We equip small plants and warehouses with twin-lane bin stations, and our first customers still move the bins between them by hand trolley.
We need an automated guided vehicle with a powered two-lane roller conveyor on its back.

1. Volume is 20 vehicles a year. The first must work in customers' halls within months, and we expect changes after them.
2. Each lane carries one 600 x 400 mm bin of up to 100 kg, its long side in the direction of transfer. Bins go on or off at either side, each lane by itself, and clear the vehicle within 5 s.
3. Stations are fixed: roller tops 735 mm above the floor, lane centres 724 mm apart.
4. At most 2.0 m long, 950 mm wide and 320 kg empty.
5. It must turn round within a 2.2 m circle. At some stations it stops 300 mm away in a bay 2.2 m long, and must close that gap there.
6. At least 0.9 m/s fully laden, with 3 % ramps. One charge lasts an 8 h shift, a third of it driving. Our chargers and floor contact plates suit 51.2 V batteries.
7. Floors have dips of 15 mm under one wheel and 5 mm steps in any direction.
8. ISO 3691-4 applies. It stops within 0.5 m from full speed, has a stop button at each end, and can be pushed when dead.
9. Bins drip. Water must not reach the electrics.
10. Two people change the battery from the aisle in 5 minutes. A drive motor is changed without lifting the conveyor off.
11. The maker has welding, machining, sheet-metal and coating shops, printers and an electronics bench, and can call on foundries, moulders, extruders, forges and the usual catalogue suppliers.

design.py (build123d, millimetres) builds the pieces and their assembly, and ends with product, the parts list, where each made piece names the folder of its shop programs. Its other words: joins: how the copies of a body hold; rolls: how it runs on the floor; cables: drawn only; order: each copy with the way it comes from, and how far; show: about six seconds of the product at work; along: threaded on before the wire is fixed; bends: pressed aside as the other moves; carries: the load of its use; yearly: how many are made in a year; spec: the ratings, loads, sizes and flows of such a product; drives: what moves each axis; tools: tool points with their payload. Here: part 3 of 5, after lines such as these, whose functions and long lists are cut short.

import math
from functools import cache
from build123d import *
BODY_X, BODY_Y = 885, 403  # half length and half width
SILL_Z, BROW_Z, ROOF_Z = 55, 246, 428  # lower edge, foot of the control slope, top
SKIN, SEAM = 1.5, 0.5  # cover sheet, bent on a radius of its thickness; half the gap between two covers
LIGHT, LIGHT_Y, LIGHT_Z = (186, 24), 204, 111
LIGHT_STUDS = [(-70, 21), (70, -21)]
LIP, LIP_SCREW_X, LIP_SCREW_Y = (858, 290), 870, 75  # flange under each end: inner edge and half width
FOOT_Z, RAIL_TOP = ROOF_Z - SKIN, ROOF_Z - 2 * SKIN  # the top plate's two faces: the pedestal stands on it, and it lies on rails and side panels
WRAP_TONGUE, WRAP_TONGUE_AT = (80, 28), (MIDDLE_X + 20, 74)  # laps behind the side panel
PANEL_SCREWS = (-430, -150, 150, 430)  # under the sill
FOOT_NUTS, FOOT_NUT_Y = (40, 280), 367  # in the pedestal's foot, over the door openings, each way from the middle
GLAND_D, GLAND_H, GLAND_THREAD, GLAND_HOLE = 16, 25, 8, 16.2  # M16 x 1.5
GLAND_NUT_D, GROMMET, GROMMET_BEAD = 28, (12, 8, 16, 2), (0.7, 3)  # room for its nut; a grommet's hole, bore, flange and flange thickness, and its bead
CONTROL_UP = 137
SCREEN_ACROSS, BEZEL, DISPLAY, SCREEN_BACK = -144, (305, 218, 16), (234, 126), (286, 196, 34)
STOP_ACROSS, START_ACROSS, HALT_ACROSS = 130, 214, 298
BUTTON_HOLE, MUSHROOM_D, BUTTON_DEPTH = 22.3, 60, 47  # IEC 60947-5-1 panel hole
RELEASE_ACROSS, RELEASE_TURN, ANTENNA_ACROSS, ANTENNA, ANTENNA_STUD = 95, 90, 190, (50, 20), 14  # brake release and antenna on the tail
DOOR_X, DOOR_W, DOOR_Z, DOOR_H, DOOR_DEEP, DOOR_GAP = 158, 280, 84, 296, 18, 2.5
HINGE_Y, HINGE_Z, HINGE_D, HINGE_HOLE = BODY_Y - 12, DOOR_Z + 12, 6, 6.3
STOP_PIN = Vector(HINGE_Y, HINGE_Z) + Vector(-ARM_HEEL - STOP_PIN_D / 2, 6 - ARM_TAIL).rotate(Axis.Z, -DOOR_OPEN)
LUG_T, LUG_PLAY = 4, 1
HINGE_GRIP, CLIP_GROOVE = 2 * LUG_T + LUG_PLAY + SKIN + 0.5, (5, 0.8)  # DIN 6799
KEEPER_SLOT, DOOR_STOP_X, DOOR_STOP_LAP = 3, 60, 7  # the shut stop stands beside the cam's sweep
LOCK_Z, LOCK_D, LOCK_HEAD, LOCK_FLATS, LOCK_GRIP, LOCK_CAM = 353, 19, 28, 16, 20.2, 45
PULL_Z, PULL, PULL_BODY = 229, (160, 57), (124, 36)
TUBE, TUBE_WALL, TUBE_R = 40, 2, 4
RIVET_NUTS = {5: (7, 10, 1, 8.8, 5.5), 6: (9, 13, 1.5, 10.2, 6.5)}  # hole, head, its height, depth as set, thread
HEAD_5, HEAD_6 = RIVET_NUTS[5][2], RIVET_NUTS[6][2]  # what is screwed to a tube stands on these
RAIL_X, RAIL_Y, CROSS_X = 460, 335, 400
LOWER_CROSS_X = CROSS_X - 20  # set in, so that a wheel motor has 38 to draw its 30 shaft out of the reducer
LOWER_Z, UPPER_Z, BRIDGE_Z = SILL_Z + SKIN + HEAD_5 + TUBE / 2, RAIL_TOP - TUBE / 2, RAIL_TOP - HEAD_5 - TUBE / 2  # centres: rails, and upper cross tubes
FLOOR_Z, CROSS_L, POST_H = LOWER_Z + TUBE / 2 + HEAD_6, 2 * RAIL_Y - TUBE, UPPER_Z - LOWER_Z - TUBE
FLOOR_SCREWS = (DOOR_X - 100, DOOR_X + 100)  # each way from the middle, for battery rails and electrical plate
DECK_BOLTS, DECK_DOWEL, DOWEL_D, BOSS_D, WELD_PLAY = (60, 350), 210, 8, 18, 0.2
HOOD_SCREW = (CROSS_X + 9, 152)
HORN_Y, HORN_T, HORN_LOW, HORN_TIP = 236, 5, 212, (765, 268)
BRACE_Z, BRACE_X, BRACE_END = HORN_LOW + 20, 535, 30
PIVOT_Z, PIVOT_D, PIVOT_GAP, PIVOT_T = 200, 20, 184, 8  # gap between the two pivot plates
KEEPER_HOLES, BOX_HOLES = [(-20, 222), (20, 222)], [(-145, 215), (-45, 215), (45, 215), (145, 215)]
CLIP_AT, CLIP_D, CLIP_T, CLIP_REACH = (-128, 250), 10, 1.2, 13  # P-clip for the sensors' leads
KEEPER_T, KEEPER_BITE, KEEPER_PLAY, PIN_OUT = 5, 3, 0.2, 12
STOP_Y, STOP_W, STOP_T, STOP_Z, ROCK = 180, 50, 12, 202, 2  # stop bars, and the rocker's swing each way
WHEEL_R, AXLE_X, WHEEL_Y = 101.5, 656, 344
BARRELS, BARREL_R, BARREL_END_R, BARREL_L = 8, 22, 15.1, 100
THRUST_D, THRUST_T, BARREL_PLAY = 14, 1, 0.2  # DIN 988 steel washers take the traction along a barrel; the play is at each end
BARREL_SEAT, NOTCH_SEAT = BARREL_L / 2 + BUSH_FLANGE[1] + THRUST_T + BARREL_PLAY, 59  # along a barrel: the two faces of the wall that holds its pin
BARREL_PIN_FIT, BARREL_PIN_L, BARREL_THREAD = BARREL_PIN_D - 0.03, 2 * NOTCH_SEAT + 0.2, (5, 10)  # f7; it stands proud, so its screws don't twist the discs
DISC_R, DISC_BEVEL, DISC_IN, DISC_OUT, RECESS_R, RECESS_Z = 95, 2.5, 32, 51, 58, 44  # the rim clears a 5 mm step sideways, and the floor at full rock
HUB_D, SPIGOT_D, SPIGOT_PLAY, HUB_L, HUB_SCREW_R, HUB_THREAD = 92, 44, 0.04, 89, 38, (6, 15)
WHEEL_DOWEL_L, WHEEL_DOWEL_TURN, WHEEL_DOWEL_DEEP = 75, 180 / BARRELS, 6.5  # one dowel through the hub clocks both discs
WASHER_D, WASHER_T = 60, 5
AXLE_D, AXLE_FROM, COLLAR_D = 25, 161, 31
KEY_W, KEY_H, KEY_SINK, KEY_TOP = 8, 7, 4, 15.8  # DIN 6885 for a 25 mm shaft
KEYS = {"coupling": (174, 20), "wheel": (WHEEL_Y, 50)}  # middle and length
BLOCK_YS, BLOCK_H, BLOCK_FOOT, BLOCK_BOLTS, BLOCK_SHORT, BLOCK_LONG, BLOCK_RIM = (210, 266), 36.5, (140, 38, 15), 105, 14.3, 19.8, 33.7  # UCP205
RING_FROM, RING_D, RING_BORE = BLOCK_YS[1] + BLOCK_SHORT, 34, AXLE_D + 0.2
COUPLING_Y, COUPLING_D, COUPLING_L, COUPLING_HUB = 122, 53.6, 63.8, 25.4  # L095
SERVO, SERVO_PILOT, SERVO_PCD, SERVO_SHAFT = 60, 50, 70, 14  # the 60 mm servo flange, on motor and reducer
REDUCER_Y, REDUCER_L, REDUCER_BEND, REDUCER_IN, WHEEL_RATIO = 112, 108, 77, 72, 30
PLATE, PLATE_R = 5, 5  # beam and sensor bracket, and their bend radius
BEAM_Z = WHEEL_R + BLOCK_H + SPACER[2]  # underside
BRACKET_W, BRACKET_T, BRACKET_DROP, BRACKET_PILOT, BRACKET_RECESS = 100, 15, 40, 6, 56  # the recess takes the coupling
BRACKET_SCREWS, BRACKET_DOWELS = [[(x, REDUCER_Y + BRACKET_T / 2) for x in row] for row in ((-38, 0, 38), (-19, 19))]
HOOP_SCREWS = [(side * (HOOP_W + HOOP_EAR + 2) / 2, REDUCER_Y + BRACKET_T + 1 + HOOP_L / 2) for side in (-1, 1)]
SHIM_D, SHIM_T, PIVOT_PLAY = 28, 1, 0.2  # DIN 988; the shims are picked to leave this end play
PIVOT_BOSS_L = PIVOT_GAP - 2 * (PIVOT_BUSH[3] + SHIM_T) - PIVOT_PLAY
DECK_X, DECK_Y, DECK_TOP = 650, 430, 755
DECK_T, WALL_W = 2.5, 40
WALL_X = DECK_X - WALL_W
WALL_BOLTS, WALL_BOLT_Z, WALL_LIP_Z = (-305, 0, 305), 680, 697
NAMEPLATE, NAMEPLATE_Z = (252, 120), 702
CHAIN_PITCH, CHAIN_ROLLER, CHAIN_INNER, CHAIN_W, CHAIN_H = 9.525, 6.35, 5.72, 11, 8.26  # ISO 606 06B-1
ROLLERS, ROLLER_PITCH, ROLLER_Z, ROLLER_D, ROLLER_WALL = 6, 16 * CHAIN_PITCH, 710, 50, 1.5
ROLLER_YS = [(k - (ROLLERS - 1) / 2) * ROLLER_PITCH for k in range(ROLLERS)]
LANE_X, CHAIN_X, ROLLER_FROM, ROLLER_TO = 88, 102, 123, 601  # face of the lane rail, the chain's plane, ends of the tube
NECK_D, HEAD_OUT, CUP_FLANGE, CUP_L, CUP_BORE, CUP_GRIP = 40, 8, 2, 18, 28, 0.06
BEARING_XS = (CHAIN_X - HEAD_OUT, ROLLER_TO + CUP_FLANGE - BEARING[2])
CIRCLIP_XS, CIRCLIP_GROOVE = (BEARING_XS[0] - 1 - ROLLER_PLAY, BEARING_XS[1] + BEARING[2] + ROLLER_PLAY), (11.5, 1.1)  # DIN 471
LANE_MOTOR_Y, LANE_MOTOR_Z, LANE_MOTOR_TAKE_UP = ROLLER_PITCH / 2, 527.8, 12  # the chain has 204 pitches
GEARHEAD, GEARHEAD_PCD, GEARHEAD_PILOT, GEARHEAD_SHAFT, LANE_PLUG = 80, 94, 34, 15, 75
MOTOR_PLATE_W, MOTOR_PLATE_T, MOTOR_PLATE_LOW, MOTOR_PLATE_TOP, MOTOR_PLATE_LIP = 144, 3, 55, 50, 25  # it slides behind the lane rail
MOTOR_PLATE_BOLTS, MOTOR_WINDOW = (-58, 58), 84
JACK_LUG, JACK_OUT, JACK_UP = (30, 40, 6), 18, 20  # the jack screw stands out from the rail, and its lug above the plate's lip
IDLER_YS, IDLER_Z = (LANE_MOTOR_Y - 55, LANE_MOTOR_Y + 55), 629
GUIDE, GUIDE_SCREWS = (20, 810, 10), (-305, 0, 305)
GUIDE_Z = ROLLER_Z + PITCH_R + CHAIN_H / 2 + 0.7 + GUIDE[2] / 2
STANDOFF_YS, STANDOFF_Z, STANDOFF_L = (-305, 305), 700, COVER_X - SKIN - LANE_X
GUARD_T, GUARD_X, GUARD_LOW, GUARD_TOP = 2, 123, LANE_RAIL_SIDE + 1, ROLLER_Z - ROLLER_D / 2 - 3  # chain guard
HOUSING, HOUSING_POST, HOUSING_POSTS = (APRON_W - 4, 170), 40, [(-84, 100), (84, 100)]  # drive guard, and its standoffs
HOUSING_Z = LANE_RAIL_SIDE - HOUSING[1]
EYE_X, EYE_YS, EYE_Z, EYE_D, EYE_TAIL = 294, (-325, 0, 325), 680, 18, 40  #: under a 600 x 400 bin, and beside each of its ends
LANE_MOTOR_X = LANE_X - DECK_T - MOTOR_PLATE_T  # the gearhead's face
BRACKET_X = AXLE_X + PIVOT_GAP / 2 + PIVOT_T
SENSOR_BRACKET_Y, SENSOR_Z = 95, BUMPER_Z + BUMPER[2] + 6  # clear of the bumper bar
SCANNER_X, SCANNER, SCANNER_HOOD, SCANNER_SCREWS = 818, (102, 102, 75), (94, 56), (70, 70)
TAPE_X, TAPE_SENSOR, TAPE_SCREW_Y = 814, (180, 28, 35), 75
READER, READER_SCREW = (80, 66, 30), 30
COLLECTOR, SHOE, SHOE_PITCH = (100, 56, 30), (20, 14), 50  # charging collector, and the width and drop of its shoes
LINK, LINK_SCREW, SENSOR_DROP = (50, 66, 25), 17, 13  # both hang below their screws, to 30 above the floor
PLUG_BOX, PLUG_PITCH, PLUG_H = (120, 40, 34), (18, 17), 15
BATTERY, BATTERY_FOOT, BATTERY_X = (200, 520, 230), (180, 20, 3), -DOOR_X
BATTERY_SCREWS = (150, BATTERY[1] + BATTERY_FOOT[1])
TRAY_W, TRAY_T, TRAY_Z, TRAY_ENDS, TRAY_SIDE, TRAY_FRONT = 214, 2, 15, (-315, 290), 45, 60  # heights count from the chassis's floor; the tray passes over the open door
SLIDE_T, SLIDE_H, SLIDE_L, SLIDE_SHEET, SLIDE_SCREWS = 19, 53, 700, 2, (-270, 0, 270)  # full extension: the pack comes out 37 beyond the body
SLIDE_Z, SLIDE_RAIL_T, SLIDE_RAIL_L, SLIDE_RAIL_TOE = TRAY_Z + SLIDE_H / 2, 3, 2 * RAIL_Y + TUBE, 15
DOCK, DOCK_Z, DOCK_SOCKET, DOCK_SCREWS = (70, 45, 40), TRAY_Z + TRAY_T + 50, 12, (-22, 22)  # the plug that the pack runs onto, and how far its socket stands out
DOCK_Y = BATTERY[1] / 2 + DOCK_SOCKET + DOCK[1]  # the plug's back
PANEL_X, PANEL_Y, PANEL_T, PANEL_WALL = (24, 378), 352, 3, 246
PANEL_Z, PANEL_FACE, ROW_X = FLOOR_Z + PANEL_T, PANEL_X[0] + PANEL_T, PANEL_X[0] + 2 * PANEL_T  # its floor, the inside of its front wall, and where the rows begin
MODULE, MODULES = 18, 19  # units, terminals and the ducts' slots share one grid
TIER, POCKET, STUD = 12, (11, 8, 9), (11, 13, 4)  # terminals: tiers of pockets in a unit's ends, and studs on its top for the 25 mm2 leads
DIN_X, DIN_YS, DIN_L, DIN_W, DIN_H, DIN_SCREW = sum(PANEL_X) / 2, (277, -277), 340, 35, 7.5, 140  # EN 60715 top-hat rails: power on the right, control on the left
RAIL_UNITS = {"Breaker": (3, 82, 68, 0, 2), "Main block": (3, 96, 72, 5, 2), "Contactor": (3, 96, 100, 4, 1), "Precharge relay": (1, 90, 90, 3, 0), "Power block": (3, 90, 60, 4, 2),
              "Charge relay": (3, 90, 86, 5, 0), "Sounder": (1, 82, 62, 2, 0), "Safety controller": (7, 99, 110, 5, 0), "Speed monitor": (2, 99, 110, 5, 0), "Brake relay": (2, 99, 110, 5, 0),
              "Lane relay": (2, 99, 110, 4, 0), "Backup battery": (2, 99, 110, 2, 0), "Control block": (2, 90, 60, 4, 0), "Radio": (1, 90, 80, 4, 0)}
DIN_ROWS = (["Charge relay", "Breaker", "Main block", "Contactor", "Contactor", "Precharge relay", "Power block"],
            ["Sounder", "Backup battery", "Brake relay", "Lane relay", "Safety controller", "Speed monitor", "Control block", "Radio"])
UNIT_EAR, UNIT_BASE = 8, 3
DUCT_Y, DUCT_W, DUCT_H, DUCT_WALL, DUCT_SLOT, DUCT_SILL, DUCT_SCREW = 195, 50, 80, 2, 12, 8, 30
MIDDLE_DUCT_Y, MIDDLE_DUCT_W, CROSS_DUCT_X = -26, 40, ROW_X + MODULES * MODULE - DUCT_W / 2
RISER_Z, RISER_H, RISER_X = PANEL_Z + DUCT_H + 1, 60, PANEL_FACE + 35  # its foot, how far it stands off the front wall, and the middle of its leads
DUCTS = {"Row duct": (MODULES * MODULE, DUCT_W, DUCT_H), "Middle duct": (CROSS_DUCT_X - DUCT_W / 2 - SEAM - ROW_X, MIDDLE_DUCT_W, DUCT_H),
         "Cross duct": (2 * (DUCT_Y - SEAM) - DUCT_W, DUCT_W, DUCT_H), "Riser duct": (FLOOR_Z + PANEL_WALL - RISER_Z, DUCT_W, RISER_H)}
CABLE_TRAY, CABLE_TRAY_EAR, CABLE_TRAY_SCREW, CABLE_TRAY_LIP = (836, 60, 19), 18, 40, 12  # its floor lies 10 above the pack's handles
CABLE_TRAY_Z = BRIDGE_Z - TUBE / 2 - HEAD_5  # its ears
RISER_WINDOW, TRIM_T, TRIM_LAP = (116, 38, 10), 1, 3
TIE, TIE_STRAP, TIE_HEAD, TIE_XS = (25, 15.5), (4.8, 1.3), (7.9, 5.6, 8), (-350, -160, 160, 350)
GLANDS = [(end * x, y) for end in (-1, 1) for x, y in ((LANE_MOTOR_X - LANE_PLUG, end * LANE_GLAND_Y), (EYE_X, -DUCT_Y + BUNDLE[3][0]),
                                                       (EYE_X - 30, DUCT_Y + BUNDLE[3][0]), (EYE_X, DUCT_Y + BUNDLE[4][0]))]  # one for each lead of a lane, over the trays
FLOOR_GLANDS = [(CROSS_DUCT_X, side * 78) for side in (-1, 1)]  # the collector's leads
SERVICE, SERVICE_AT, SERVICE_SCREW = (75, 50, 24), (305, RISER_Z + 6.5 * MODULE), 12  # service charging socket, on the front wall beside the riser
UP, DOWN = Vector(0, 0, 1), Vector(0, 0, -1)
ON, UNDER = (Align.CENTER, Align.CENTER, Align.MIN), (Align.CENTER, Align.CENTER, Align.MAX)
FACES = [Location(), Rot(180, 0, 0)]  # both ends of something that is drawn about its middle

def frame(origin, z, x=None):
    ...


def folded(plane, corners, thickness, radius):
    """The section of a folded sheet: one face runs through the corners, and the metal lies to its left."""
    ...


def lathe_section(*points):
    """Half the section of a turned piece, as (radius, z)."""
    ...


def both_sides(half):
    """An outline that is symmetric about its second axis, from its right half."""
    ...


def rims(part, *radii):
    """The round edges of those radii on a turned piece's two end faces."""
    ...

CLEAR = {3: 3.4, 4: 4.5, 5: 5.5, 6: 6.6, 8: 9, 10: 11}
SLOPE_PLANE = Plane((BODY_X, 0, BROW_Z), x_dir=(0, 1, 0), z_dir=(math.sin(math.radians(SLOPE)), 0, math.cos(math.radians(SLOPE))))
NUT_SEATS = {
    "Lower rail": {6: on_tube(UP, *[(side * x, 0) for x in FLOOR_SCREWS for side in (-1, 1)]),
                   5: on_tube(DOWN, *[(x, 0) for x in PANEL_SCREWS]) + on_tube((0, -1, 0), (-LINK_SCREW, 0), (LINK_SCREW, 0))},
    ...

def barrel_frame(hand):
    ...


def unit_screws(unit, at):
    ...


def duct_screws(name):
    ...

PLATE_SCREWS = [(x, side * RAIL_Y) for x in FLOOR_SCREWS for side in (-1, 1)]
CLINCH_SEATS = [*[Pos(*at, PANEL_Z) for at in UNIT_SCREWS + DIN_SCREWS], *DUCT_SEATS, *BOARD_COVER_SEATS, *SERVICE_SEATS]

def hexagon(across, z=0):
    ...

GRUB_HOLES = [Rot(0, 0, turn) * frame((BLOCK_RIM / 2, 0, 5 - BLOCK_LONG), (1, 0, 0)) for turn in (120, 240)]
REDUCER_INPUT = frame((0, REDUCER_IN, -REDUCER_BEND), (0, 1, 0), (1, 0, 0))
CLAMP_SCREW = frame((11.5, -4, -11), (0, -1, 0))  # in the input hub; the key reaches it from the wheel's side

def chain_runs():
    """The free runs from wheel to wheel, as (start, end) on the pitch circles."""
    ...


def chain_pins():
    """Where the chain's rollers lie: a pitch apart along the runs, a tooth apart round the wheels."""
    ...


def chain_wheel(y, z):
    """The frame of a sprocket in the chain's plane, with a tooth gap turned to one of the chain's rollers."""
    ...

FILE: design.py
def make_chain():
    """About x = 0; the plates of each side are drawn as one band."""
    runs = chain_runs()
    with BuildSketch() as band:
        for way, mode in ((1, Mode.ADD), (-1, Mode.SUBTRACT)):
            edges = [[p + (b - a).normalized().rotate(Axis.Z, 90) * way * CHAIN_H / 2 for p in (a, b)] for a, b in runs]
            with BuildLine():
                for (start, end), (leave, _) in zip(edges, edges[1:] + edges[:1]):
                    Line(start, end)
                    TangentArc(end, leave, tangent=end - start)
            make_face(mode=mode)
    with BuildPart() as chain:
        for side in (-1, 1):
            extrude(Plane.YZ.offset(side * CHAIN_INNER / 2) * band.sketch, amount=(CHAIN_W - CHAIN_INNER) / 2, dir=(side, 0, 0))
        with BuildSketch(Plane.YZ), Locations(*chain_pins()):
            Circle(CHAIN_ROLLER / 2)
        extrude(amount=CHAIN_INNER / 2, both=True)
    return chain.part


# ======== Bought: controls, lights and door fittings; z = 0 is the sheet's outer face
SCREEN_CLAMPS = [Rot(0, 0, turn) * Pos(SCREEN_BACK[1] / 2, along) for turn in (90, 270) for along in (-90, 90)]
CLAMP_HOLE = frame((-8, 0, -SCREEN_BACK[2]), DOWN)


def make_screen_case():
    with BuildPart() as case:
        with BuildSketch():
            RectangleRounded(*BEZEL[:2], 8)
        extrude(amount=BEZEL[2])
        fillet(case.edges().group_by(Axis.Z)[-1], 5)
        with Locations((0, 0, BEZEL[2])):
            Box(DISPLAY[0] + 2.4, DISPLAY[1] + 2.4, 3, align=UNDER, mode=Mode.SUBTRACT)
        with BuildSketch():
            RectangleRounded(*SCREEN_BACK[:2], 3)
        extrude(amount=-SCREEN_BACK[2])
        with Locations(*[clamp * CLAMP_HOLE for clamp in SCREEN_CLAMPS]):
            Cylinder(4 / 2, 8, align=UNDER, mode=Mode.SUBTRACT)
    return case.part


def make_screen_glass():
    with BuildPart() as glass:
        Box(*DISPLAY, 2, align=ON)
    return glass.part


def make_screen_clamp():
    """Screwed to the case's back, beside its edge at x = 0; its foot bears behind the sheet."""
    with BuildPart() as clamp:
        extrude(folded(Plane.XZ, [(12, -SKIN), (1, -SKIN), (1, -SCREEN_BACK[2]), (-15, -SCREEN_BACK[2])], SKIN, 0.5), amount=8, both=True)
        with Locations(CLAMP_HOLE):
            Cylinder(CLEAR[4] / 2, 4 * SKIN, mode=Mode.SUBTRACT)
    return clamp.part


def make_button_barrel(recess):
    with BuildPart() as barrel:
        Cylinder(16, 11, align=ON)
        chamfer(barrel.edges().group_by(Axis.Z)[-1], 2)
        Cylinder(11, 14, align=UNDER)
        with Locations((0, 0, 11)):
            Cylinder(recess / 2, 6, align=UNDER, mode=Mode.SUBTRACT)
    return barrel.part


def make_button_cap():
    with BuildPart() as cap:
        with Locations((0, 0, 5)):
            Cylinder(11, 7, align=ON)
        fillet(cap.edges().group_by(Axis.Z)[-1], 1)
    return cap.part


def make_key_cylinder():
    """The lock of a key switch, with the key drawn out."""
    with BuildPart() as lock:
        add(make_button_cap())
        with Locations((0, 0, 12)):
            Box(2.3, 7.8, 6, align=UNDER, mode=Mode.SUBTRACT)  # keyway
    return lock.part


def make_antenna():
    """A low dome, with the threaded stud that its lead leaves by."""
    with BuildPart() as antenna:
        Cylinder(ANTENNA[0] / 2, ANTENNA[1], align=ON)
        fillet(antenna.edges().group_by(Axis.Z)[-1], 10)
        Cylinder(GLAND_D / 2, ANTENNA_STUD, align=UNDER)
    return antenna.part


def make_mushroom():
    with BuildPart() as head:
        with Locations((0, 0, 24)):
            Cylinder(MUSHROOM_D / 2, 14, align=ON)
        fillet(head.edges().group_by(Axis.Z)[-1], 9)
        fillet(head.edges().group_by(Axis.Z)[0], 1.5)
        with Locations((0, 0, 5)):
            Cylinder(11, 20, align=ON)
    return head.part


def make_button_contacts(blocks=2):
    """The ring nut and the contact blocks behind it."""
    with BuildPart() as contacts:
        with Locations((0, 0, -SKIN)):
            Cylinder(14.5, 14 - SKIN, align=UNDER)
            Cylinder(11, 14 - SKIN, align=UNDER, mode=Mode.SUBTRACT)
        with Locations((0, 0, -14)):
            Box(30, 30, 6, align=UNDER)
            with GridLocations(10, 0, blocks, 1):
                Box(9.7, 38, BUTTON_DEPTH - 14, align=UNDER)
    return contacts.part


def make_light():
    with BuildPart() as light:
        with BuildSketch(Plane.XY.offset(-SKIN)):
            SlotOverall(*LIGHT)
        extrude(amount=SKIN + 2)
        fillet(light.edges().group_by(Axis.Z)[-1], 1.5)
        with BuildSketch(Plane.XY.offset(-SKIN)):
            RectangleRounded(LIGHT[0] + 12, LIGHT[1] + 32, 4)
        extrude(amount=-4)
        with Locations((0, 0, -SKIN)):
            Box(*LIGHT, 16, align=UNDER)
            with Locations(*LIGHT_STUDS):
                Cylinder(CLEAR[4] / 2, 4, align=UNDER, mode=Mode.SUBTRACT)
    return light.part


def make_lock_barrel():
    with BuildPart() as barrel:
        Cylinder(LOCK_D / 2, LOCK_GRIP - 0.2, align=UNDER)
        Box(LOCK_D, LOCK_FLATS, 2 * LOCK_GRIP, mode=Mode.INTERSECT)
        Cylinder(LOCK_HEAD / 2, 2.5, align=ON)
        chamfer(barrel.edges().group_by(Axis.Z)[-1], 1)
        Cylinder(6.55, 3 * LOCK_GRIP, mode=Mode.SUBTRACT)
    return barrel.part


def make_lock_plug():
    with BuildPart() as plug:
        with Locations((0, 0, 2.5)):
            Cylinder(6.5, LOCK_GRIP + 2.5, align=UNDER)
            Box(7.8, 2.3, 16, align=UNDER, mode=Mode.SUBTRACT)  # keyway
        with Locations((0, 0, -LOCK_GRIP)):
            Box(6, 6, 2, align=UNDER)
    return plug.part


def make_lock_cam():
    """With its screw; locked, it points to +x."""
    with BuildPart() as cam:
        with BuildSketch(Plane.XY.offset(-LOCK_GRIP)):
            with Locations((-8, 0)):
                RectangleRounded(LOCK_CAM + 8, 16, 5, align=(Align.MIN, Align.CENTER))
            Rectangle(6, 6, mode=Mode.SUBTRACT)
        extrude(amount=-2)
        extrude(hexagon(10, -LOCK_GRIP - 2), amount=-3.5)
    return cam.part


def make_flush_pull():
    with BuildPart() as pull:
        with BuildSketch():
            RectangleRounded(*PULL, 2)
        extrude(amount=2.5)
        with BuildSketch():
            RectangleRounded(*PULL_BODY, 2)
        extrude(amount=-DOOR_DEEP)
        with BuildSketch(Plane.YZ):  # barbs that snap behind the door
            for side in (-1, 1):
                y = side * PULL_BODY[1] / 2
                Polygon((y, -SKIN), (y + side * 0.8, -SKIN), (y, -SKIN - 5), align=None)
        extrude(amount=20, both=True)
        with BuildSketch(Plane.XY.offset(2.5)):
            RectangleRounded(PULL_BODY[0] - 14, PULL_BODY[1] - 12, 4)
        extrude(amount=-2.5, mode=Mode.SUBTRACT)
        Box(PULL_BODY[0] - 4, PULL_BODY[1] - 3, DOOR_DEEP - 1.5, align=UNDER, mode=Mode.SUBTRACT)  # finger room
    return pull.part


# ======== Bought: sensors and electrics
def make_scanner():
    """Its mirror turns in the hood, at the height of the slot."""
    with BuildPart() as scanner:
        with BuildSketch():
            RectangleRounded(*SCANNER[:2], 8)
        extrude(amount=SCANNER[2])
        with Locations((0, 0, SCANNER[2])):
            Cone(SCANNER_HOOD[0] / 2 - 6, SCANNER_HOOD[0] / 2, SCANNER_HOOD[1], align=ON)
        with Locations(frame((-30, -SCANNER[1] / 2, 45), (0, -1, 0))):
            Cylinder(8, PLUG_H, align=ON)
        with GridLocations(*SCANNER_SCREWS, 2, 2):
            Cylinder(2.5, 10, align=ON, mode=Mode.SUBTRACT)
    return scanner.part

def make_sensor(size, screw, drop, plug):
    """A sensor's case on z = 0; its two M5 screws stand drop from its middle, and its plug points along plug."""
    with BuildPart() as sensor:
        with Locations((0, -drop)):
            Box(*size, align=ON)
            fillet(sensor.edges().filter_by(Axis.Z), 3)
            with Locations(frame((plug[0] * size[0] / 2, plug[1] * size[1] / 2, size[2] / 2), plug)):
                Cylinder(7, PLUG_H, align=ON)
        with GridLocations(2 * screw, 0, 2, 1):
            Cylinder(CLEAR[5] / 2, size[2], align=ON, mode=Mode.SUBTRACT)
    return sensor.part


def make_photocell():
    """An M18 barrel, with the nut that stands on the sensor bar at z = 0."""
    with BuildPart() as eye:
        Cylinder(EYE_D / 2, 30, align=ON)
        Cylinder(EYE_D / 2, EYE_TAIL - 12, align=UNDER)
        Cylinder(6, EYE_TAIL, align=UNDER)
        extrude(hexagon(24), amount=4)
    return eye.part


def box_sockets():
    return [((column - 2.5) * PLUG_PITCH[0], PLUG_BOX[1] / 2, PLUG_BOX[2] / 2 + (row - 0.5) * PLUG_PITCH[1]) for row in range(2) for column in range(6)]


def make_plug_box():
    """On z = 0, with twelve M12 plugs that face +y."""
    with BuildPart() as box:
        Box(*PLUG_BOX, align=ON)
        with Locations(*[frame(socket, (0, 1, 0)) for socket in box_sockets()]):
            Cylinder(7, PLUG_H, align=ON)
        with GridLocations(BOX_HOLES[1][0] - BOX_HOLES[0][0], 0, 2, 1):
            Cylinder(CLEAR[6] / 2, PLUG_BOX[2], align=ON, mode=Mode.SUBTRACT)
    return box.part


def make_duct(name):
    """From x = 0, on z = 0. Its fingers are broken out where another duct joins it, and its floor is opened round the glands' nuts."""
    length, width, height = DUCTS[name]
    with BuildPart() as duct:
        with BuildSketch(Plane.YZ):
            Rectangle(width, height - DUCT_WALL, align=(Align.CENTER, Align.MIN))
            with Locations((0, DUCT_WALL)):
                Rectangle(width - 2 * DUCT_WALL, height, align=(Align.CENTER, Align.MIN), mode=Mode.SUBTRACT)
        extrude(amount=length)
        with Locations(*[((k + 0.5) * MODULE, 0, DUCT_SILL) for k in range(int(length / MODULE))]):
            Box(DUCT_SLOT, width, height, align=ON, mode=Mode.SUBTRACT)
        with Locations(*duct_screws(name)):
            Cylinder(CLEAR[4] / 2, DUCT_WALL, align=ON, mode=Mode.SUBTRACT)
        if name == "Row duct":
            with Locations((CROSS_DUCT_X - ROW_X, 0, DUCT_WALL)):
                Box(DUCT_W, width, height, align=ON, mode=Mode.SUBTRACT)
        if name == "Cross duct":
            with Locations((length / 2 + MIDDLE_DUCT_Y, width / 2, DUCT_WALL)):
                Box(MIDDLE_DUCT_W, width, height, align=ON, mode=Mode.SUBTRACT)
            with Locations(*[(length / 2 + y, 0) for _, y in FLOOR_GLANDS]):
                Cylinder(GLAND_NUT_D / 2, DUCT_WALL, align=ON, mode=Mode.SUBTRACT)
    return duct.part


def make_duct_lid(name, start=0):
    """In its duct's frame; the beads that snap onto the fingers are left off."""
    length, width, height = DUCTS[name]
    edge, inside, under = width / 2, width / 2 - DUCT_WALL, height - DUCT_WALL
    with BuildPart() as lid:
        with BuildSketch(Plane.YZ.offset(start)):
            Polygon(*both_sides([(inside - 1.5, under), (inside - 1.5, under - 3), (inside, under - 3), (inside, under), (edge, under), (edge, height)]), align=None)
        extrude(amount=length - start)
    return lid.part


def make_cable_tie():
    """Drawn closed round the leads and, through two slots, round a tray's floor, whose underside is z = 0."""
    (width, strap), high = TIE_STRAP, SKIN + TRIM_T + TIE[1]
    with BuildPart() as tie:
        with BuildSketch(Plane.YZ) as loop:
            with Locations((0, high / 2)):
                RectangleRounded(TIE[0] + 2 * strap, high + 2 * strap, 2)
                Rectangle(TIE[0], high, mode=Mode.SUBTRACT)
            fillet(loop.vertices().filter_by(lambda corner: abs(corner.Y - high) < 0.01), 1)
        extrude(amount=width / 2, both=True)
        with Locations((0, TIE[0] / 2, high / 2)):
            Box(*TIE_HEAD, align=(Align.CENTER, Align.MIN, Align.CENTER))
    return tie.part


def make_edge_trim():
    """Laid round the window in a tray's floor, whose underside is z = 0."""
    length, width, radius = RISER_WINDOW
    with BuildPart() as trim:
        for z, high, lap in ((-TRIM_T, TRIM_T, TRIM_LAP), (0, SKIN, 0), (SKIN, TRIM_T, TRIM_LAP)):
            with BuildSketch(Plane.XY.offset(z)):
                RectangleRounded(length + 2 * lap, width + 2 * lap, radius + lap)
                RectangleRounded(length - 2 * TRIM_T, width - 2 * TRIM_T, radius - TRIM_T, mode=Mode.SUBTRACT)
            extrude(amount=high)
    return trim.part


def make_grommet():
    """Pushed in from one side until its tapered bead springs out behind the wall, which lies under z = 0."""
    (hole, bore, flange, lip), (barb, nose) = GROMMET, GROMMET_BEAD
    with BuildPart() as grommet:
        revolve(lathe_section((bore / 2, lip), (flange / 2, lip), (flange / 2, 0), (hole / 2, 0), (hole / 2, -PANEL_T), (hole / 2 + barb, -PANEL_T),
                              (hole / 2 - barb, -PANEL_T - nose), (bore / 2, -PANEL_T - nose)), Axis.Z)
        fillet(rims(grommet.part, flange / 2, bore / 2), 0.4 * lip)
    return grommet.part


SERVICE_POLES = [(-SERVICE[0] / 2, pole * MODULE, SERVICE[2] / 2) for pole in (-1, 0, 1)]  # plus, pilot, minus


def make_service_socket():
    """Lies on z = 0, with its mouth toward +x."""
    with BuildPart() as socket:
        Box(*SERVICE, align=ON)
        fillet(socket.edges().filter_by(Axis.X), 3)
        with Locations(frame((SERVICE[0] / 2, 0, SERVICE[2] / 2), (1, 0, 0), (0, 1, 0))), GridLocations(MODULE, 0, 3, 1):
            Box(10, SERVICE[2] - 8, 25, align=UNDER, mode=Mode.SUBTRACT)
        with GridLocations(0, 2 * SERVICE_SCREW, 1, 2):
            Cylinder(CLEAR[4] / 2, SERVICE[2], align=ON, mode=Mode.SUBTRACT)
    return socket.part


def make_collector():
    """Its two sprung shoes ride up onto the contact plate in the floor of the charging bay."""
    under, deep = -SENSOR_DROP - COLLECTOR[1] / 2, COLLECTOR[2]
    with BuildPart() as collector:
        with Locations((0, -SENSOR_DROP)):
            Box(*COLLECTOR, align=ON)
        fillet(collector.edges().filter_by(Axis.Z), 3)
        for side in (-1, 1):
            with BuildSketch(Plane.YZ.offset(side * SHOE_PITCH / 2)):
                Polygon((under, 0), (under, deep), (under - SHOE[1], deep - 9), (under - SHOE[1], 9), align=None)
            extrude(amount=SHOE[0] / 2, both=True)
        with GridLocations(2 * READER_SCREW, 0, 2, 1):
            Cylinder(CLEAR[5] / 2, deep, align=ON, mode=Mode.SUBTRACT)
    return collector.part


# A slide runs out along +z, with the back of its outer member on y = 0; balls, cages and catches are left off
SLIDE_SEATS = {"outer": [frame((0, 0, z), (0, -1, 0)) for z in SLIDE_SCREWS], "inner": [frame((0, SLIDE_T, z), (0, 1, 0)) for z in SLIDE_SCREWS]}
SLIDE_BOSS, SLIDE_LUG, SLIDE_STROKE = 2 * SLIDE_SHEET, 10, SLIDE_L / 2


def slide_member(half, stops=None, runner=None, seats=()):
    """A rolled section with threaded bosses. Its runner meets the two stops of the member that carries it; both are given as (from y, to y)."""
    rear = -SLIDE_L / 2
    lugs = [(stops, rear), (stops, rear + 2 * SLIDE_LUG + SLIDE_STROKE), (runner, rear + SLIDE_LUG)]
    with BuildPart() as member:
        with BuildSketch():
            Polygon(*both_sides(half), align=None)
        extrude(amount=SLIDE_L / 2, both=True)
        for span, z in lugs:
            if span:
                with Locations((10, span[0], z)):
                    Box(6, span[1] - span[0], SLIDE_LUG, align=(Align.CENTER, Align.MIN, Align.MIN))
        for seat in seats:
            with Locations(seat):
                Cylinder(4.5, SLIDE_BOSS, align=UNDER)
                Cylinder(5 / 2, SLIDE_BOSS, align=UNDER, mode=Mode.SUBTRACT)
    return member.part


def make_slide_outer():
    edge, inside = SLIDE_H / 2, SLIDE_H / 2 - SLIDE_SHEET
    return slide_member([(edge, 0), (edge, 15), (edge - 5, 15), (edge - 5, 13), (inside, 13), (inside, SLIDE_SHEET)], stops=(SLIDE_SHEET, 5.5), seats=SLIDE_SEATS["outer"])


def make_slide_middle():
    edge = SLIDE_H / 2 - SLIDE_SHEET - 0.1
    inside = edge - SLIDE_SHEET
    return slide_member([(inside, 6), (inside, 2.1), (edge, 2.1), (edge, 12.9), (17, 12.9), (17, 10.9), (inside, 10.9), (inside, 8)], stops=(8, 14), runner=(2.5, 6))


def make_slide_inner():
    """With the lever that frees the drawer where it locks, in and out."""
    back = SLIDE_T - SLIDE_SHEET
    with BuildPart() as member:
        add(slide_member([(16.9, SLIDE_T), (16.9, 10.8), (19, 10.8), (19, 8.1), (14.9, 8.1), (14.9, back)], runner=(8.5, back), seats=SLIDE_SEATS["inner"]))
        with Locations((0, back, SLIDE_L / 2)):
            Box(12, 2, 40, align=(Align.CENTER, Align.MAX, Align.CENTER))
    return member.part


def make_battery():
    """With a foot at each end, two folding handles, and a socket at the rear."""
    with BuildPart() as battery:
        Box(*BATTERY, align=ON)
        fillet(battery.edges().filter_by(Axis.Z), 8)
        Box(BATTERY_FOOT[0], BATTERY[1] + 2 * BATTERY_FOOT[1], BATTERY_FOOT[2], align=ON)
        with GridLocations(*BATTERY_SCREWS, 2, 2):
            Cylinder(CLEAR[6] / 2, BATTERY_FOOT[2], align=ON, mode=Mode.SUBTRACT)
        with BuildSketch(Plane.XY.offset(BATTERY[2])), GridLocations(0, BATTERY[1] - 140, 1, 2):
            RectangleRounded(130, 60, 12)
            RectangleRounded(114, 44, 4, mode=Mode.SUBTRACT)
        extrude(amount=8)
        with Locations(frame((0, BATTERY[1] / 2, DOCK_Z - TRAY_Z - TRAY_T), (0, 1, 0), (1, 0, 0))):
            Box(DOCK[0], DOCK[2], DOCK_SOCKET, align=ON)
            Box(DOCK[0] - 10, DOCK[2] - 10, DOCK_SOCKET, align=ON, mode=Mode.SUBTRACT)
    return battery.part


DOCK_POLES = [(x, -DOCK[1] / 2, DOCK[2] / 2) for x in (-22, 0, 22)]  # minus, plus, data
DOCK_HOLES = [frame((x, 0, 0), (0, 1, 0)) for x in DOCK_SCREWS]


def make_battery_plug():
    """Its back lies on y = 0; its nose floats, and finds the socket by its lead-in."""
    with BuildPart() as plug:
        Box(*DOCK, align=(Align.CENTER, Align.MAX, Align.CENTER))
        with Locations((0, -DOCK[1], 0)):
            Box(DOCK[0] - 10.4, DOCK_SOCKET, DOCK[2] - 10.4, align=(Align.CENTER, Align.MAX, Align.CENTER))
        chamfer(plug.edges().group_by(Axis.Y)[0], 3)
        with Locations(*DOCK_HOLES):
            Cylinder(5 / 2, 12, align=UNDER, mode=Mode.SUBTRACT)
    return plug.part


def make_din_rail():
    with BuildPart() as rail:
        half = [(13.5, 0), (13.5, DIN_H - 1), (DIN_W / 2, DIN_H - 1), (DIN_W / 2, DIN_H), (12.5, DIN_H), (12.5, 1)]
        with BuildSketch(Plane.YZ):
            Polygon(*both_sides(half), align=None)
        extrude(amount=DIN_L / 2, both=True)
        with GridLocations(2 * DIN_SCREW, 0, 2, 1):
            Cylinder(CLEAR[4] / 2, 1, align=ON, mode=Mode.SUBTRACT)
    return rail.part


def unit_width(unit):
    return unit[0] * MODULE - 1


def pocket(unit, column, tier, side):
    """The floor of a terminal in one of a unit's ends."""
    return Vector((column - (unit[0] - 1) / 2) * MODULE, side * (unit[1] - POCKET[1]) / 2, (tier + 1) * TIER)


def studs(unit):
    """The tops of a unit's studs, row by row."""
    _, length, height, _, across = unit
    return [Vector((k - (across - 1) / 2) * unit_width(unit) / across, side * (length / 2 - 11), height + STUD[2]) for side in (-1, 1) for k in range(across)]


def unit_case(unit):
    modules, length, height, tiers, across = unit
    with BuildPart() as case:
        Box(unit_width(unit), length, height, align=ON)
        chamfer(case.edges().group_by(Axis.Z)[-1].filter_by(Axis.X), 3)
        if tiers:
            with Locations(*[pocket(unit, column, tier, side) + (0, side * POCKET[1] / 2, 0) for column in range(modules) for tier in range(tiers) for side in (-1, 1)]):
                Box(*POCKET, mode=Mode.SUBTRACT)
        if across:
            with Locations(*studs(unit)):
                Box(*STUD, align=UNDER)
    return case.part


def make_rail_unit(unit, lever=False):
    """Stands on the rail at z = 0, and clips under its lips."""
    with BuildPart() as device:
        add(unit_case(unit))
        with BuildSketch(Plane.YZ):
            edge = DIN_W / 2 + 0.1
            Polygon((edge, 0), (edge, -1), (edge - 0.6, -1), (edge, -5), (edge + 1.2, -5), (edge + 1.2, 0), align=None)
            mirror(about=Plane.YZ)
        extrude(amount=unit_width(unit) / 2 - 2, both=True)
        if lever:
            with Locations((0, 0, unit[2])):
                Box(unit_width(unit) - 4, 8, 12, align=ON)
    return device.part


def make_plate_unit(unit):
    """Screwed down by two ears; its sides are finned."""
    with BuildPart() as device:
        add(unit_case(unit))
        Box(unit_width(unit), unit[1] + 4 * UNIT_EAR, UNIT_BASE, align=ON)
        with Locations((0, 0, 2 * UNIT_BASE)), GridLocations(unit_width(unit), unit[1] / 8, 2, 7):
            Box(6, unit[1] / 16, unit[2] - 4 * UNIT_BASE, align=ON, mode=Mode.SUBTRACT)
        with Locations(*unit_screws(unit, (0, 0))):
            Cylinder(CLEAR[4] / 2, UNIT_BASE, align=ON, mode=Mode.SUBTRACT)
    return device.part


# ======== Where everything stands
def each_in(frames, *places):
    return [outer * place for outer in frames for place in places]


def lifted(frames, z):
    return each_in(frames, Pos(0, 0, z))


def facing(way, *origins):
    return [frame(origin, way) for origin in origins]


def pattern(radius, count, z, start=0):
    return [Rot(0, 0, start + k * 360 / count) * Pos(radius, 0, z) for k in range(count)]


BOTH, HERE, FLIP = (-1, 1), [Location()], FACES[1]
EAST, WEST, NORTH, SOUTH = (1, 0, 0), (-1, 0, 0), (0, 1, 0), (0, -1, 0)
HALVES = [Rot(0, 0, 180), Location()]  # nose and tail, or left and right side
NOSE, TAIL = HALVES[:1], HALVES[1:]
CORNERS = [(end, side) for end in BOTH for side in BOTH]
INNER_X = AXLE_X - PIVOT_GAP / 2 - PIVOT_T  # inboard face of the inner pivot plate
LANE_BACK, BOX_Y = LANE_X - DECK_T, (BOX_HOLES[0][0] + BOX_HOLES[1][0]) / 2
IDLER_D, IDLER_L, SPROCKET_HUB = 18, 23, (40, 25)

PIVOTS = each_in(HALVES, frame((AXLE_X, 0, PIVOT_Z), EAST))
DRIVES = [frame((end * AXLE_X, 0, WHEEL_R), (0, side, 0), UP) for end, side in CORNERS]
MOTORS = [frame((end * (AXLE_X - REDUCER_IN), side * (REDUCER_Y - REDUCER_BEND), WHEEL_R), (end, 0, 0), UP) for end, side in CORNERS]
WHEELS, HANDS = lifted(DRIVES, WHEEL_Y), [end * side for end, side in CORNERS]
REDUCERS = [drive * Pos(0, 0, REDUCER_Y) * Rot(0, 0, 90 + 90 * hand) for drive, hand in zip(DRIVES, HANDS)]
BLOCKS = each_in(DRIVES, *[Pos(0, 0, y) for y in BLOCK_YS])
BARREL_PLACES = [wheel * turn * barrel_frame(hand) for wheel, hand in zip(WHEELS, HANDS) for turn in pattern(0, BARRELS, 0)]
BLOCK_HOLES = [(way * BLOCK_BOLTS / 2, y) for y in BLOCK_YS for way in BOTH]
DISCS = [Location(), Rot(0, 0, 2 * WHEEL_DOWEL_TURN) * FLIP]  # the inner disc is turned over onto the same dowel
BARREL_ENDS = each_in(BARREL_PLACES, *FACES)
LOCK_BOLTS = each_in(NOSE, *[Pos(AXLE_X, side * STOP_Y) for side in BOTH])
ROLLER_AXES = each_in(HALVES, *facing(EAST, *[(0, y, ROLLER_Z) for y in ROLLER_YS]))
MOTOR_PLATES = each_in(HALVES, frame((LANE_MOTOR_X, LANE_MOTOR_Y, LANE_MOTOR_Z), EAST, NORTH))
LANE_MOTORS, PLATE_BOLTS = each_in(MOTOR_PLATES, Rot(0, 0, 180)), each_in(MOTOR_PLATES, *[Pos(u, 0) for u in MOTOR_PLATE_BOLTS])
JACKS, JACK_L = each_in(HALVES, Pos(LANE_BACK - JACK_OUT, LANE_MOTOR_Y, LANE_MOTOR_Z + MOTOR_PLATE_TOP + MOTOR_PLATE_T)), 50
LANE_SPROCKETS = each_in(HALVES, chain_wheel(LANE_MOTOR_Y, LANE_MOTOR_Z))
IDLER_AXES = each_in(HALVES, *facing(EAST, *[(0, y, IDLER_Z) for y in IDLER_YS]))
DOORS = each_in(HALVES, *[frame((way * DOOR_X, BODY_Y, DOOR_Z), NORTH, WEST) for way in BOTH])
LOCKS = each_in(DOORS, Pos(0, LOCK_Z - DOOR_Z) * Rot(0, 0, 90))
HINGES = [(door * DOOR_X + way * DOOR_W / 2, way) for door in BOTH for way in BOTH]  # each edge of a side's doors, and the way to its lug
HINGE_PINS = each_in(HALVES, *[frame((x - way * (SKIN + LUG_T), HINGE_Y, HINGE_Z), (way, 0, 0), DOWN) for x, way in HINGES])
LIGHTS = each_in(HALVES, *[frame((BODY_X, side * LIGHT_Y, LIGHT_Z), EAST, NORTH) for side in BOTH])
SCREEN, START, HALT, NOSE_STOP = each_in(NOSE, *[SLOPE_PLANE.location * Pos(across, CONTROL_UP) for across in (SCREEN_ACROSS, START_ACROSS, HALT_ACROSS, STOP_ACROSS)])
TAIL_STOP, RELEASE, ANTENNA_PLACE = [SLOPE_PLANE.location * Pos(across, CONTROL_UP) for across in (0, RELEASE_ACROSS, ANTENNA_ACROSS)]
STOPS = [NOSE_STOP, TAIL_STOP]
SCANNERS = each_in(HALVES, Pos(SCANNER_X, 0, SENSOR_Z + PLATE))
TAPE_SENSORS = each_in(HALVES, frame((TAPE_X, 0, SENSOR_Z), DOWN, SOUTH))
READER_PLACE, COLLECTOR_PLACE = each_in(HALVES, frame((LOWER_CROSS_X - TUBE / 2 - HEAD_5, 0, LOWER_Z), WEST, SOUTH))
LINKS = each_in(HALVES, frame((0, RAIL_Y - TUBE / 2 - HEAD_5, LOWER_Z), SOUTH, EAST))
BOXES = [frame((end * INNER_X, BOX_Y, BOX_HOLES[0][1]), (-end, 0, 0), (0, -end, 0)) for end in BOTH]
CABLE_TRAYS = [Pos(0, side * DUCT_Y, CABLE_TRAY_Z) for side in BOTH]
EYES = each_in(HALVES, *[Pos(EYE_X, y, EYE_Z) for y in EYE_YS])
GLAND_PLACES = [Pos(*at, FOOT_Z) for at in GLANDS]
HOUSINGS = each_in(HALVES, frame((LANE_X + HOUSING_POST + SKIN, LANE_MOTOR_Y, HOUSING_Z), EAST, NORTH))
COVER_POSTS = each_in(HALVES, *facing(EAST, *[(LANE_X, y, STANDOFF_Z) for y in STANDOFF_YS]))
GUARD_POSTS = each_in(HOUSINGS, *[Pos(*at, -HOUSING_POST - SKIN) for at in HOUSING_POSTS])
HOOPS = [Pos(end * AXLE_X, side * HOOP_SCREWS[0][1], BEAM_Z) for end, side in CORNERS]
CLIPS = each_in(HALVES, frame((BRACKET_X, *CLIP_AT), EAST, SOUTH))
FEET = each_in(HALVES, *[Pos(x, -side * FOOT_NUT_Y, FOOT_Z) for side in BOTH for x in FOOT_NUTS])
TUBES = {"Lower rail": each_in(HALVES, Pos(0, RAIL_Y, LOWER_Z)),
         "Lower cross tube": each_in(HALVES, frame((LOWER_CROSS_X, 0, LOWER_Z), UP, NORTH)),
         "Upper cross tube": each_in(HALVES, frame((CROSS_X, 0, BRIDGE_Z), UP, NORTH))}
TUBE_NUTS = {d: [(f"{name}-{k + 1}", tube * seat) for name, tubes in TUBES.items() for k, tube in enumerate(tubes) for seat in NUT_SEATS[name].get(d, [])] for d in RIVET_NUTS}
TRAY = Pos(BATTERY_X, 0, FLOOR_Z)
SLIDES = [TRAY * frame((side * (TRAY_W / 2 + SLIDE_T), 0, SLIDE_Z), SOUTH, UP * side) for side in BOTH]
BATTERY_HOLES = [TRAY * Pos(u * BATTERY_SCREWS[0] / 2, v * BATTERY_SCREWS[1] / 2, TRAY_Z) for u, v in CORNERS]
DOCK_PLACE = TRAY * Pos(0, DOCK_Y, DOCK_Z)
DIN_PLACES = [(name, rail, Pos(ROW_X + MODULE * (sum(RAIL_UNITS[before][0] for before in row[:k]) + RAIL_UNITS[name][0] / 2), DIN_YS[rail], PANEL_Z + DIN_H))
              for rail, row in enumerate(DIN_ROWS) for k, name in enumerate(row)]

AT = {
    "Lower rail": TUBES["Lower rail"],
    "Upper rail": each_in(HALVES, Pos(0, RAIL_Y, UPPER_Z)),
    "Lower cross tube": TUBES["Lower cross tube"],
    "Upper cross tube": TUBES["Upper cross tube"],
    "Post": each_in(HALVES, *[frame((x, RAIL_Y, (LOWER_Z + UPPER_Z) / 2), SOUTH, UP) for x in (-CROSS_X, 0, CROSS_X)]),
    "Deck boss": each_in(HALVES, *[Pos(way * x, RAIL_Y, UPPER_Z - TUBE / 2) for way in BOTH for x in DECK_BOLTS]),
    "Horn": each_in(HALVES, *[Pos(0, side * HORN_Y) for side in BOTH]),
    "Pivot plate": each_in(HALVES, *[Pos(AXLE_X + way * (PIVOT_GAP + PIVOT_T) / 2, 0) for way in BOTH]),
    "Bumper bar": HALVES,
    "Stop bar": each_in(HALVES, *[Pos(AXLE_X, side * STOP_Y, STOP_Z) for side in BOTH]),
    "Horn brace": each_in(lifted(HALVES, BRACE_Z), *FACES[::-1]),
    "Cover stop": each_in(lifted(HALVES, WRAP_TONGUE_AT[1]), *FACES),
    "Hinge lug": each_in(HALVES, *[Pos(x + way * (LUG_PLAY + LUG_T / 2), 0) for x, way in HINGES]),
    "Stop pin": each_in(HALVES, *[frame((x - way * (SKIN + LUG_T - LUG_PLAY), STOP_PIN.X, STOP_PIN.Y), (way, 0, 0)) for x, way in HINGES]),
    "Rivet nut M5": [place for _, place in TUBE_NUTS[5]],
    "Rivet nut M6": [place for _, place in TUBE_NUTS[6]],
    "Lock keeper": each_in(HALVES, *[Pos(way * DOOR_X, 0) for way in BOTH]),
    "Door stop": each_in(HALVES, *[Pos(way * (DOOR_X + DOOR_STOP_X), 0) for way in BOTH]),

    "Axle beam": each_in(HALVES, Pos(AXLE_X, 0)),
    "Pivot boss": PIVOTS,
    "Pivot bush": lifted(each_in(PIVOTS, *FACES), PIVOT_BOSS_L / 2),
    "Pivot shim": lifted(each_in(PIVOTS, *FACES), PIVOT_GAP / 2 - SHIM_T),
    "Pivot pin": each_in(HALVES, frame((INNER_X, 0, PIVOT_Z), EAST, UP)),
    "Pin keeper": each_in(HALVES, Pos(INNER_X, 0)),
    "Keeper screw": each_in(HALVES, *facing(WEST, *[(INNER_X - KEEPER_T, y, z) for y, z in KEEPER_HOLES])),
    "Lock bolt": each_in(lifted(LOCK_BOLTS, BEAM_Z), FLIP),
    "Beam nut": lifted(LOCK_BOLTS, BEAM_Z + PLATE),
    "Setting nut": each_in(lifted(LOCK_BOLTS, STOP_Z), FLIP),
    "Buffer plate": [Pos(AXLE_X, side * STOP_Y, STOP_Z) for side in BOTH],
    "Buffer rubber": [Pos(AXLE_X, side * STOP_Y, STOP_Z) for side in BOTH],
    "Buffer nut": [Pos(AXLE_X, side * STOP_Y, STOP_Z + STOP_T) for side in BOTH],
    "Stop bar nut": lifted(LOCK_BOLTS, STOP_Z + STOP_T),

    "Servo stator": MOTORS, "Servo rotor": MOTORS, "Servo brake": MOTORS, "Servo encoder": MOTORS,
    "Motor screw": each_in(each_in(MOTORS, FLIP), *pattern(SERVO_PCD / 2, 4, 8, 45)),
    "Reducer case": REDUCERS,
    "Reducer input": each_in(REDUCERS, REDUCER_INPUT),
    "Clamp screw": each_in(REDUCERS, REDUCER_INPUT * CLAMP_SCREW),
    "Reducer output": lifted(DRIVES, REDUCER_Y),
    "Reducer bracket": lifted(DRIVES, REDUCER_Y),
    "Reducer screw": each_in(DRIVES, *pattern(SERVO_PCD / 2, 4, REDUCER_Y + BRACKET_T, 45)),
    "Bracket screw": each_in(DRIVES, *facing(EAST, *[(BEAM_Z + PLATE - WHEEL_R, x, y) for x, y in BRACKET_SCREWS])),
    "Bracket dowel": each_in(DRIVES, *facing(WEST, *[(BEAM_Z + PLATE - WHEEL_R, x, y) for x, y in BRACKET_DOWELS])),
    "Coupling hub 14": lifted(DRIVES, COUPLING_Y),
    "Coupling spider": lifted(DRIVES, COUPLING_Y),
    "Coupling hub 25": each_in(lifted(DRIVES, COUPLING_Y + COUPLING_L), FLIP),
    "Coupling screw": each_in(DRIVES, *facing(WEST, (-SERVO_SHAFT / 2 - 12, 0, COUPLING_Y + COUPLING_HUB / 2), (-AXLE_D / 2 - 12, 0, COUPLING_Y + COUPLING_L - COUPLING_HUB / 2))),
    "Coupling guard": HOOPS,
    "Coupling guard screw": each_in(HOOPS, *facing(DOWN, *[(x, 0, -SKIN) for x, _ in HOOP_SCREWS])),
    "Axle": DRIVES,
    "Coupling key": each_in(DRIVES, Pos(AXLE_D / 2 - KEY_SINK, 0, KEYS["coupling"][0])),
    "Wheel key": each_in(DRIVES, Pos(AXLE_D / 2 - KEY_SINK, 0, KEYS["wheel"][0])),
    "Pillow block": BLOCKS, "Pillow block ring": BLOCKS,
    "Grub screw": lifted(each_in(BLOCKS, *GRUB_HOLES), 5 - (BLOCK_RIM - AXLE_D) / 2),
    "Spacer plate": [Pos(end * AXLE_X, side * sum(BLOCK_YS) / 2, BEAM_Z) for end, side in CORNERS],
    "Block bolt": each_in(DRIVES, *facing(WEST, *[(BLOCK_H - BLOCK_FOOT[2], *hole) for hole in BLOCK_HOLES])),
    "Block nut": each_in(DRIVES, *facing(EAST, *[(BEAM_Z + PLATE - WHEEL_R, *hole) for hole in BLOCK_HOLES])),
    "Block dowel": each_in(BLOCKS, frame((BEAM_Z + PLATE - WHEEL_R, 0, 0), WEST)),
    "Locating ring": lifted(DRIVES, RING_FROM),
    "End washer": lifted(WHEELS, HUB_L / 2),
    "End bolt": lifted(WHEELS, HUB_L / 2 + WASHER_T),

    "Wheel hub": WHEELS,
    "Wheel dowel": each_in(WHEELS, *pattern(HUB_SCREW_R, 1, -WHEEL_DOWEL_L / 2, WHEEL_DOWEL_TURN)),
    "Wheel disc A": each_in([wheel for wheel, hand in zip(WHEELS, HANDS) if hand > 0], *DISCS),
    "Wheel disc B": each_in([wheel for wheel, hand in zip(WHEELS, HANDS) if hand < 0], *DISCS),
    "Hub screw": each_in(each_in(WHEELS, *FACES), *pattern(HUB_SCREW_R, BARRELS, RECESS_Z)),
    "Barrel core": BARREL_PLACES, "Barrel tyre": BARREL_PLACES, "Barrel pin": BARREL_PLACES,
    "Barrel bush": lifted(BARREL_ENDS, BARREL_L / 2),
    "Thrust washer": lifted(BARREL_ENDS, BARREL_SEAT - THRUST_T),
    "Barrel screw": lifted(BARREL_ENDS, BARREL_PIN_L / 2),

    "Pedestal side A": HALVES, "Pedestal side B": HALVES, "Pedestal end": HALVES, "Lane rail": HALVES, "End wall": HALVES, "Chain guard": HALVES, "Sensor bar": HALVES,
    "Wall screw": each_in(HALVES, *facing(EAST, *[(WALL_X + DECK_T, y, WALL_BOLT_Z) for y in WALL_BOLTS])),
    "Wall nut": each_in(HALVES, *facing(WEST, *[(WALL_X - DECK_T, y, WALL_BOLT_Z) for y in WALL_BOLTS])),
    "Deck dowel": each_in(HALVES, *[Pos(way * DECK_DOWEL, RAIL_Y, UPPER_Z - TUBE / 2) for way in BOTH]),
    "Deck bolt": each_in(HALVES, *[Pos(x, side * RAIL_Y, FOOT_Z + DECK_T) for side in BOTH for x in DECK_BOLTS]),
    "Roller tube": lifted(ROLLER_AXES, ROLLER_FROM),
    "Idle cup": each_in(lifted(ROLLER_AXES, ROLLER_TO + CUP_FLANGE), FLIP),
    "Sprocket head": each_in(HALVES, *[chain_wheel(y, ROLLER_Z) for y in ROLLER_YS]),
    "Roller spindle": lifted(ROLLER_AXES, (LANE_X + WALL_X) / 2),
    "Bearing inner ring": each_in(ROLLER_AXES, *[Pos(0, 0, x) for x in BEARING_XS]),
    "Bearing outer ring": each_in(ROLLER_AXES, *[Pos(0, 0, x) for x in BEARING_XS]),
    "Circlip": each_in(ROLLER_AXES, *[Pos(0, 0, x) for x in CIRCLIP_XS]),
    "Rail screw": each_in(lifted(ROLLER_AXES, LANE_BACK), FLIP),
    "Spindle screw": lifted(ROLLER_AXES, WALL_X + DECK_T),
    "Lane motor": LANE_MOTORS,
    "Lane motor shaft": lifted(LANE_SPROCKETS, LANE_MOTOR_X - CHAIN_X),

    "Lane motor screw": each_in(LANE_MOTORS, *pattern(GEARHEAD_PCD / 2, 4, MOTOR_PLATE_T, 45)),
    "Motor plate": MOTOR_PLATES,
    "Motor plate bolt": each_in(PLATE_BOLTS, FLIP),
    "Motor plate nut": lifted(PLATE_BOLTS, MOTOR_PLATE_T + DECK_T),
    "Jack lug": lifted(JACKS, JACK_UP),
    "Jack nut": lifted(JACKS, JACK_UP + JACK_LUG[2]),
    "Jack screw": lifted(JACKS, JACK_L),
    "Drive sprocket": LANE_SPROCKETS,
    "Sprocket screw": each_in(LANE_SPROCKETS, frame((-GEARHEAD_SHAFT / 2 - 12, 0, SPROCKET_HUB[1] / 2), WEST)),
    "Idler sprocket": each_in(HALVES, *[chain_wheel(y, IDLER_Z) for y in IDLER_YS]),
    "Idler sleeve": lifted(IDLER_AXES, LANE_X),
    "Idler bolt": lifted(IDLER_AXES, LANE_X + IDLER_L),
    "Idler nut": each_in(lifted(IDLER_AXES, LANE_BACK), FLIP),
    "Chain": each_in(HALVES, Pos(CHAIN_X, 0)),
    "Chain guide": each_in(HALVES, Pos(LANE_X, 0, GUIDE_Z)),
    "Guide screw": each_in(HALVES, *facing(WEST, *[(LANE_BACK, y, GUIDE_Z) for y in GUIDE_SCREWS])),
    "Photocell": EYES,
    "Photocell nut": each_in(lifted(EYES, -GUARD_T), FLIP),
    "Cover standoff": COVER_POSTS,
    "Guard standoff": GUARD_POSTS,
    "Standoff nut": each_in(lifted([*COVER_POSTS[:2], *GUARD_POSTS[:2], *COVER_POSTS[2:], *GUARD_POSTS[2:]], -DECK_T), FLIP),
    "Drive guard": HOUSINGS,
    "Drive guard screw": lifted(GUARD_POSTS, HOUSING_POST + SKIN),
    "Centre cover": HERE,
    "Cover screw": lifted(COVER_POSTS, STANDOFF_L + SKIN),
    "Nameplate": [frame((0, -DECK_Y, NAMEPLATE_Z), SOUTH, EAST)],

    "Side panel": HALVES,
    "Panel screw": each_in(HALVES, *facing(DOWN, *[(x, RAIL_Y, SILL_Z) for x in PANEL_SCREWS])),
    "Foot nut": lifted(FEET, DECK_T),
    "Foot screw": each_in(lifted(FEET, -2 * SKIN), FLIP),
    "Top plate": HERE,
    "Cable gland": GLAND_PLACES,
    "Gland nut": each_in(lifted(GLAND_PLACES, -SKIN), FLIP),
    "Door": DOORS,
    "Flush pull": each_in(DOORS, Pos(0, PULL_Z - DOOR_Z)),
    "Lock barrel": LOCKS, "Lock plug": LOCKS, "Lock cam": LOCKS,
    "Lock nut": each_in(lifted(LOCKS, -SKIN), FLIP),
    "Hinge arm": each_in(HALVES, *[Pos(x - way * (SKIN + LUG_T / 2), HINGE_Y, HINGE_Z) for x, way in HINGES]),
    "Hinge pin": HINGE_PINS,
    "Hinge clip": lifted(HINGE_PINS, HINGE_GRIP + 0.05),
    "Wrap tongue": each_in(HALVES, *[frame((WRAP_TONGUE_AT[0], side * (BODY_Y - SKIN), WRAP_TONGUE_AT[1]), (0, -side, 0), EAST) for side in BOTH]),
    "End wrap": HALVES, "Nose hood": NOSE, "Tail hood": TAIL, "Slot shelf": HALVES,
    "Hood screw": each_in(HALVES, *[Pos(HOOD_SCREW[0], side * HOOD_SCREW[1], ROOF_Z) for side in BOTH]),
    "Lip screw": each_in(HALVES, *facing(DOWN, *[(LIP_SCREW_X, side * LIP_SCREW_Y, SILL_Z) for side in BOTH])),
    "Light": LIGHTS,
    "Light stud": each_in(LIGHTS, *facing(DOWN, *[(*at, 0) for at in LIGHT_STUDS])),
    "Light nut": each_in(LIGHTS, *facing(DOWN, *[(*at, -SKIN - 4) for at in LIGHT_STUDS])),
    "Screen case": [SCREEN],
    "Screen glass": lifted([SCREEN], BEZEL[2] - 3),
    "Screen clamp": each_in([SCREEN], *SCREEN_CLAMPS),
    "Screen screw": lifted(each_in(each_in([SCREEN], *SCREEN_CLAMPS), CLAMP_HOLE), SKIN),
    "Stop barrel": STOPS, "Stop mushroom": STOPS, "Stop contacts": STOPS,
    "Start barrel": [START], "Start cap": [START], "Start contacts": [START],
    "Halt barrel": [HALT], "Halt cap": [HALT], "Halt contacts": [HALT],
    "Release barrel": [RELEASE], "Release lock": [RELEASE], "Release contacts": [RELEASE],
    "Antenna": [ANTENNA_PLACE],
    "Antenna nut": each_in(lifted([ANTENNA_PLACE], -SKIN), FLIP),

    "Sensor bracket": HALVES,
    "Sensor bracket screw": each_in(HALVES, *facing(EAST, *[(BRACKET_X + PLATE, y, z) for y, z in KEEPER_HOLES + BOX_HOLES[1:3]])),
    "Scanner": SCANNERS,
    "Scanner screw": each_in(SCANNERS, *facing(DOWN, *[(u * SCANNER_SCREWS[0] / 2, v * SCANNER_SCREWS[1] / 2, -PLATE) for u, v in CORNERS])),
    "Tape sensor": TAPE_SENSORS,
    "Tape sensor screw": each_in(TAPE_SENSORS, *[Pos(way * TAPE_SCREW_Y, 0, TAPE_SENSOR[2]) for way in BOTH]),
    "Tag reader": [READER_PLACE],
    "Charging collector": [COLLECTOR_PLACE],
    "Reader screw": each_in([READER_PLACE, COLLECTOR_PLACE], *[Pos(way * READER_SCREW, 0, READER[2]) for way in BOTH]),
    "Optical link": LINKS,
    "Link screw": each_in(LINKS, *[Pos(way * LINK_SCREW, 0, LINK[2]) for way in BOTH]),
    "Plug box": BOXES,
    "Box screw": each_in(BOXES, *[Pos(y - BOX_Y, 0, PLUG_BOX[2]) for y, _ in BOX_HOLES[:2]]),
    "Cable clip": CLIPS,
    "Clip screw": each_in(CLIPS, Pos(CLIP_REACH, 0, 2 * CLIP_T)),
    "Cable tray": CABLE_TRAYS,
    "Cable tray screw": each_in(CABLE_TRAYS, *facing(DOWN, *[(end * CROSS_X, side * CABLE_TRAY_SCREW, -SKIN) for end, side in CORNERS])),
    "Edge trim": each_in(CABLE_TRAYS, Pos(RISER_X, 0, -CABLE_TRAY[2])),
    "Cable tie": each_in(CABLE_TRAYS, *[Pos(x, 0, -CABLE_TRAY[2]) for x in TIE_XS]),

    "Battery rail": [TRAY * turn * Pos((FLOOR_SCREWS[0] - FLOOR_SCREWS[1]) / 2, 0) for turn in HALVES],
    "Battery rail screw": [Pos(-x, y, FLOOR_Z + SLIDE_RAIL_T * (2 if y > 0 else 1)) for x, y in PLATE_SCREWS],
    "Slide outer": SLIDES, "Slide middle": SLIDES, "Slide inner": SLIDES,
    "Slide screw": lifted(each_in(SLIDES, *SLIDE_SEATS["outer"]), SLIDE_RAIL_T),
    "Battery tray": [TRAY],
    "Tray screw": lifted(each_in(SLIDES, *SLIDE_SEATS["inner"]), TRAY_T),
    "Tray nut": each_in(BATTERY_HOLES, FLIP),
    "Battery": lifted([TRAY], TRAY_Z + TRAY_T),
    "Battery screw": lifted(BATTERY_HOLES, TRAY_T + BATTERY_FOOT[2]),
    "Plug bracket": [TRAY],
    "Battery plug": [DOCK_PLACE],
    "Plug screw": lifted(each_in([DOCK_PLACE], *DOCK_HOLES), SLIDE_RAIL_T),
    "Electrical plate": HERE,
    "Plate screw": [Pos(*at, PANEL_Z) for at in PLATE_SCREWS],
    "Plate nut": each_in(lifted(CLINCH_SEATS, -PANEL_T), FLIP),
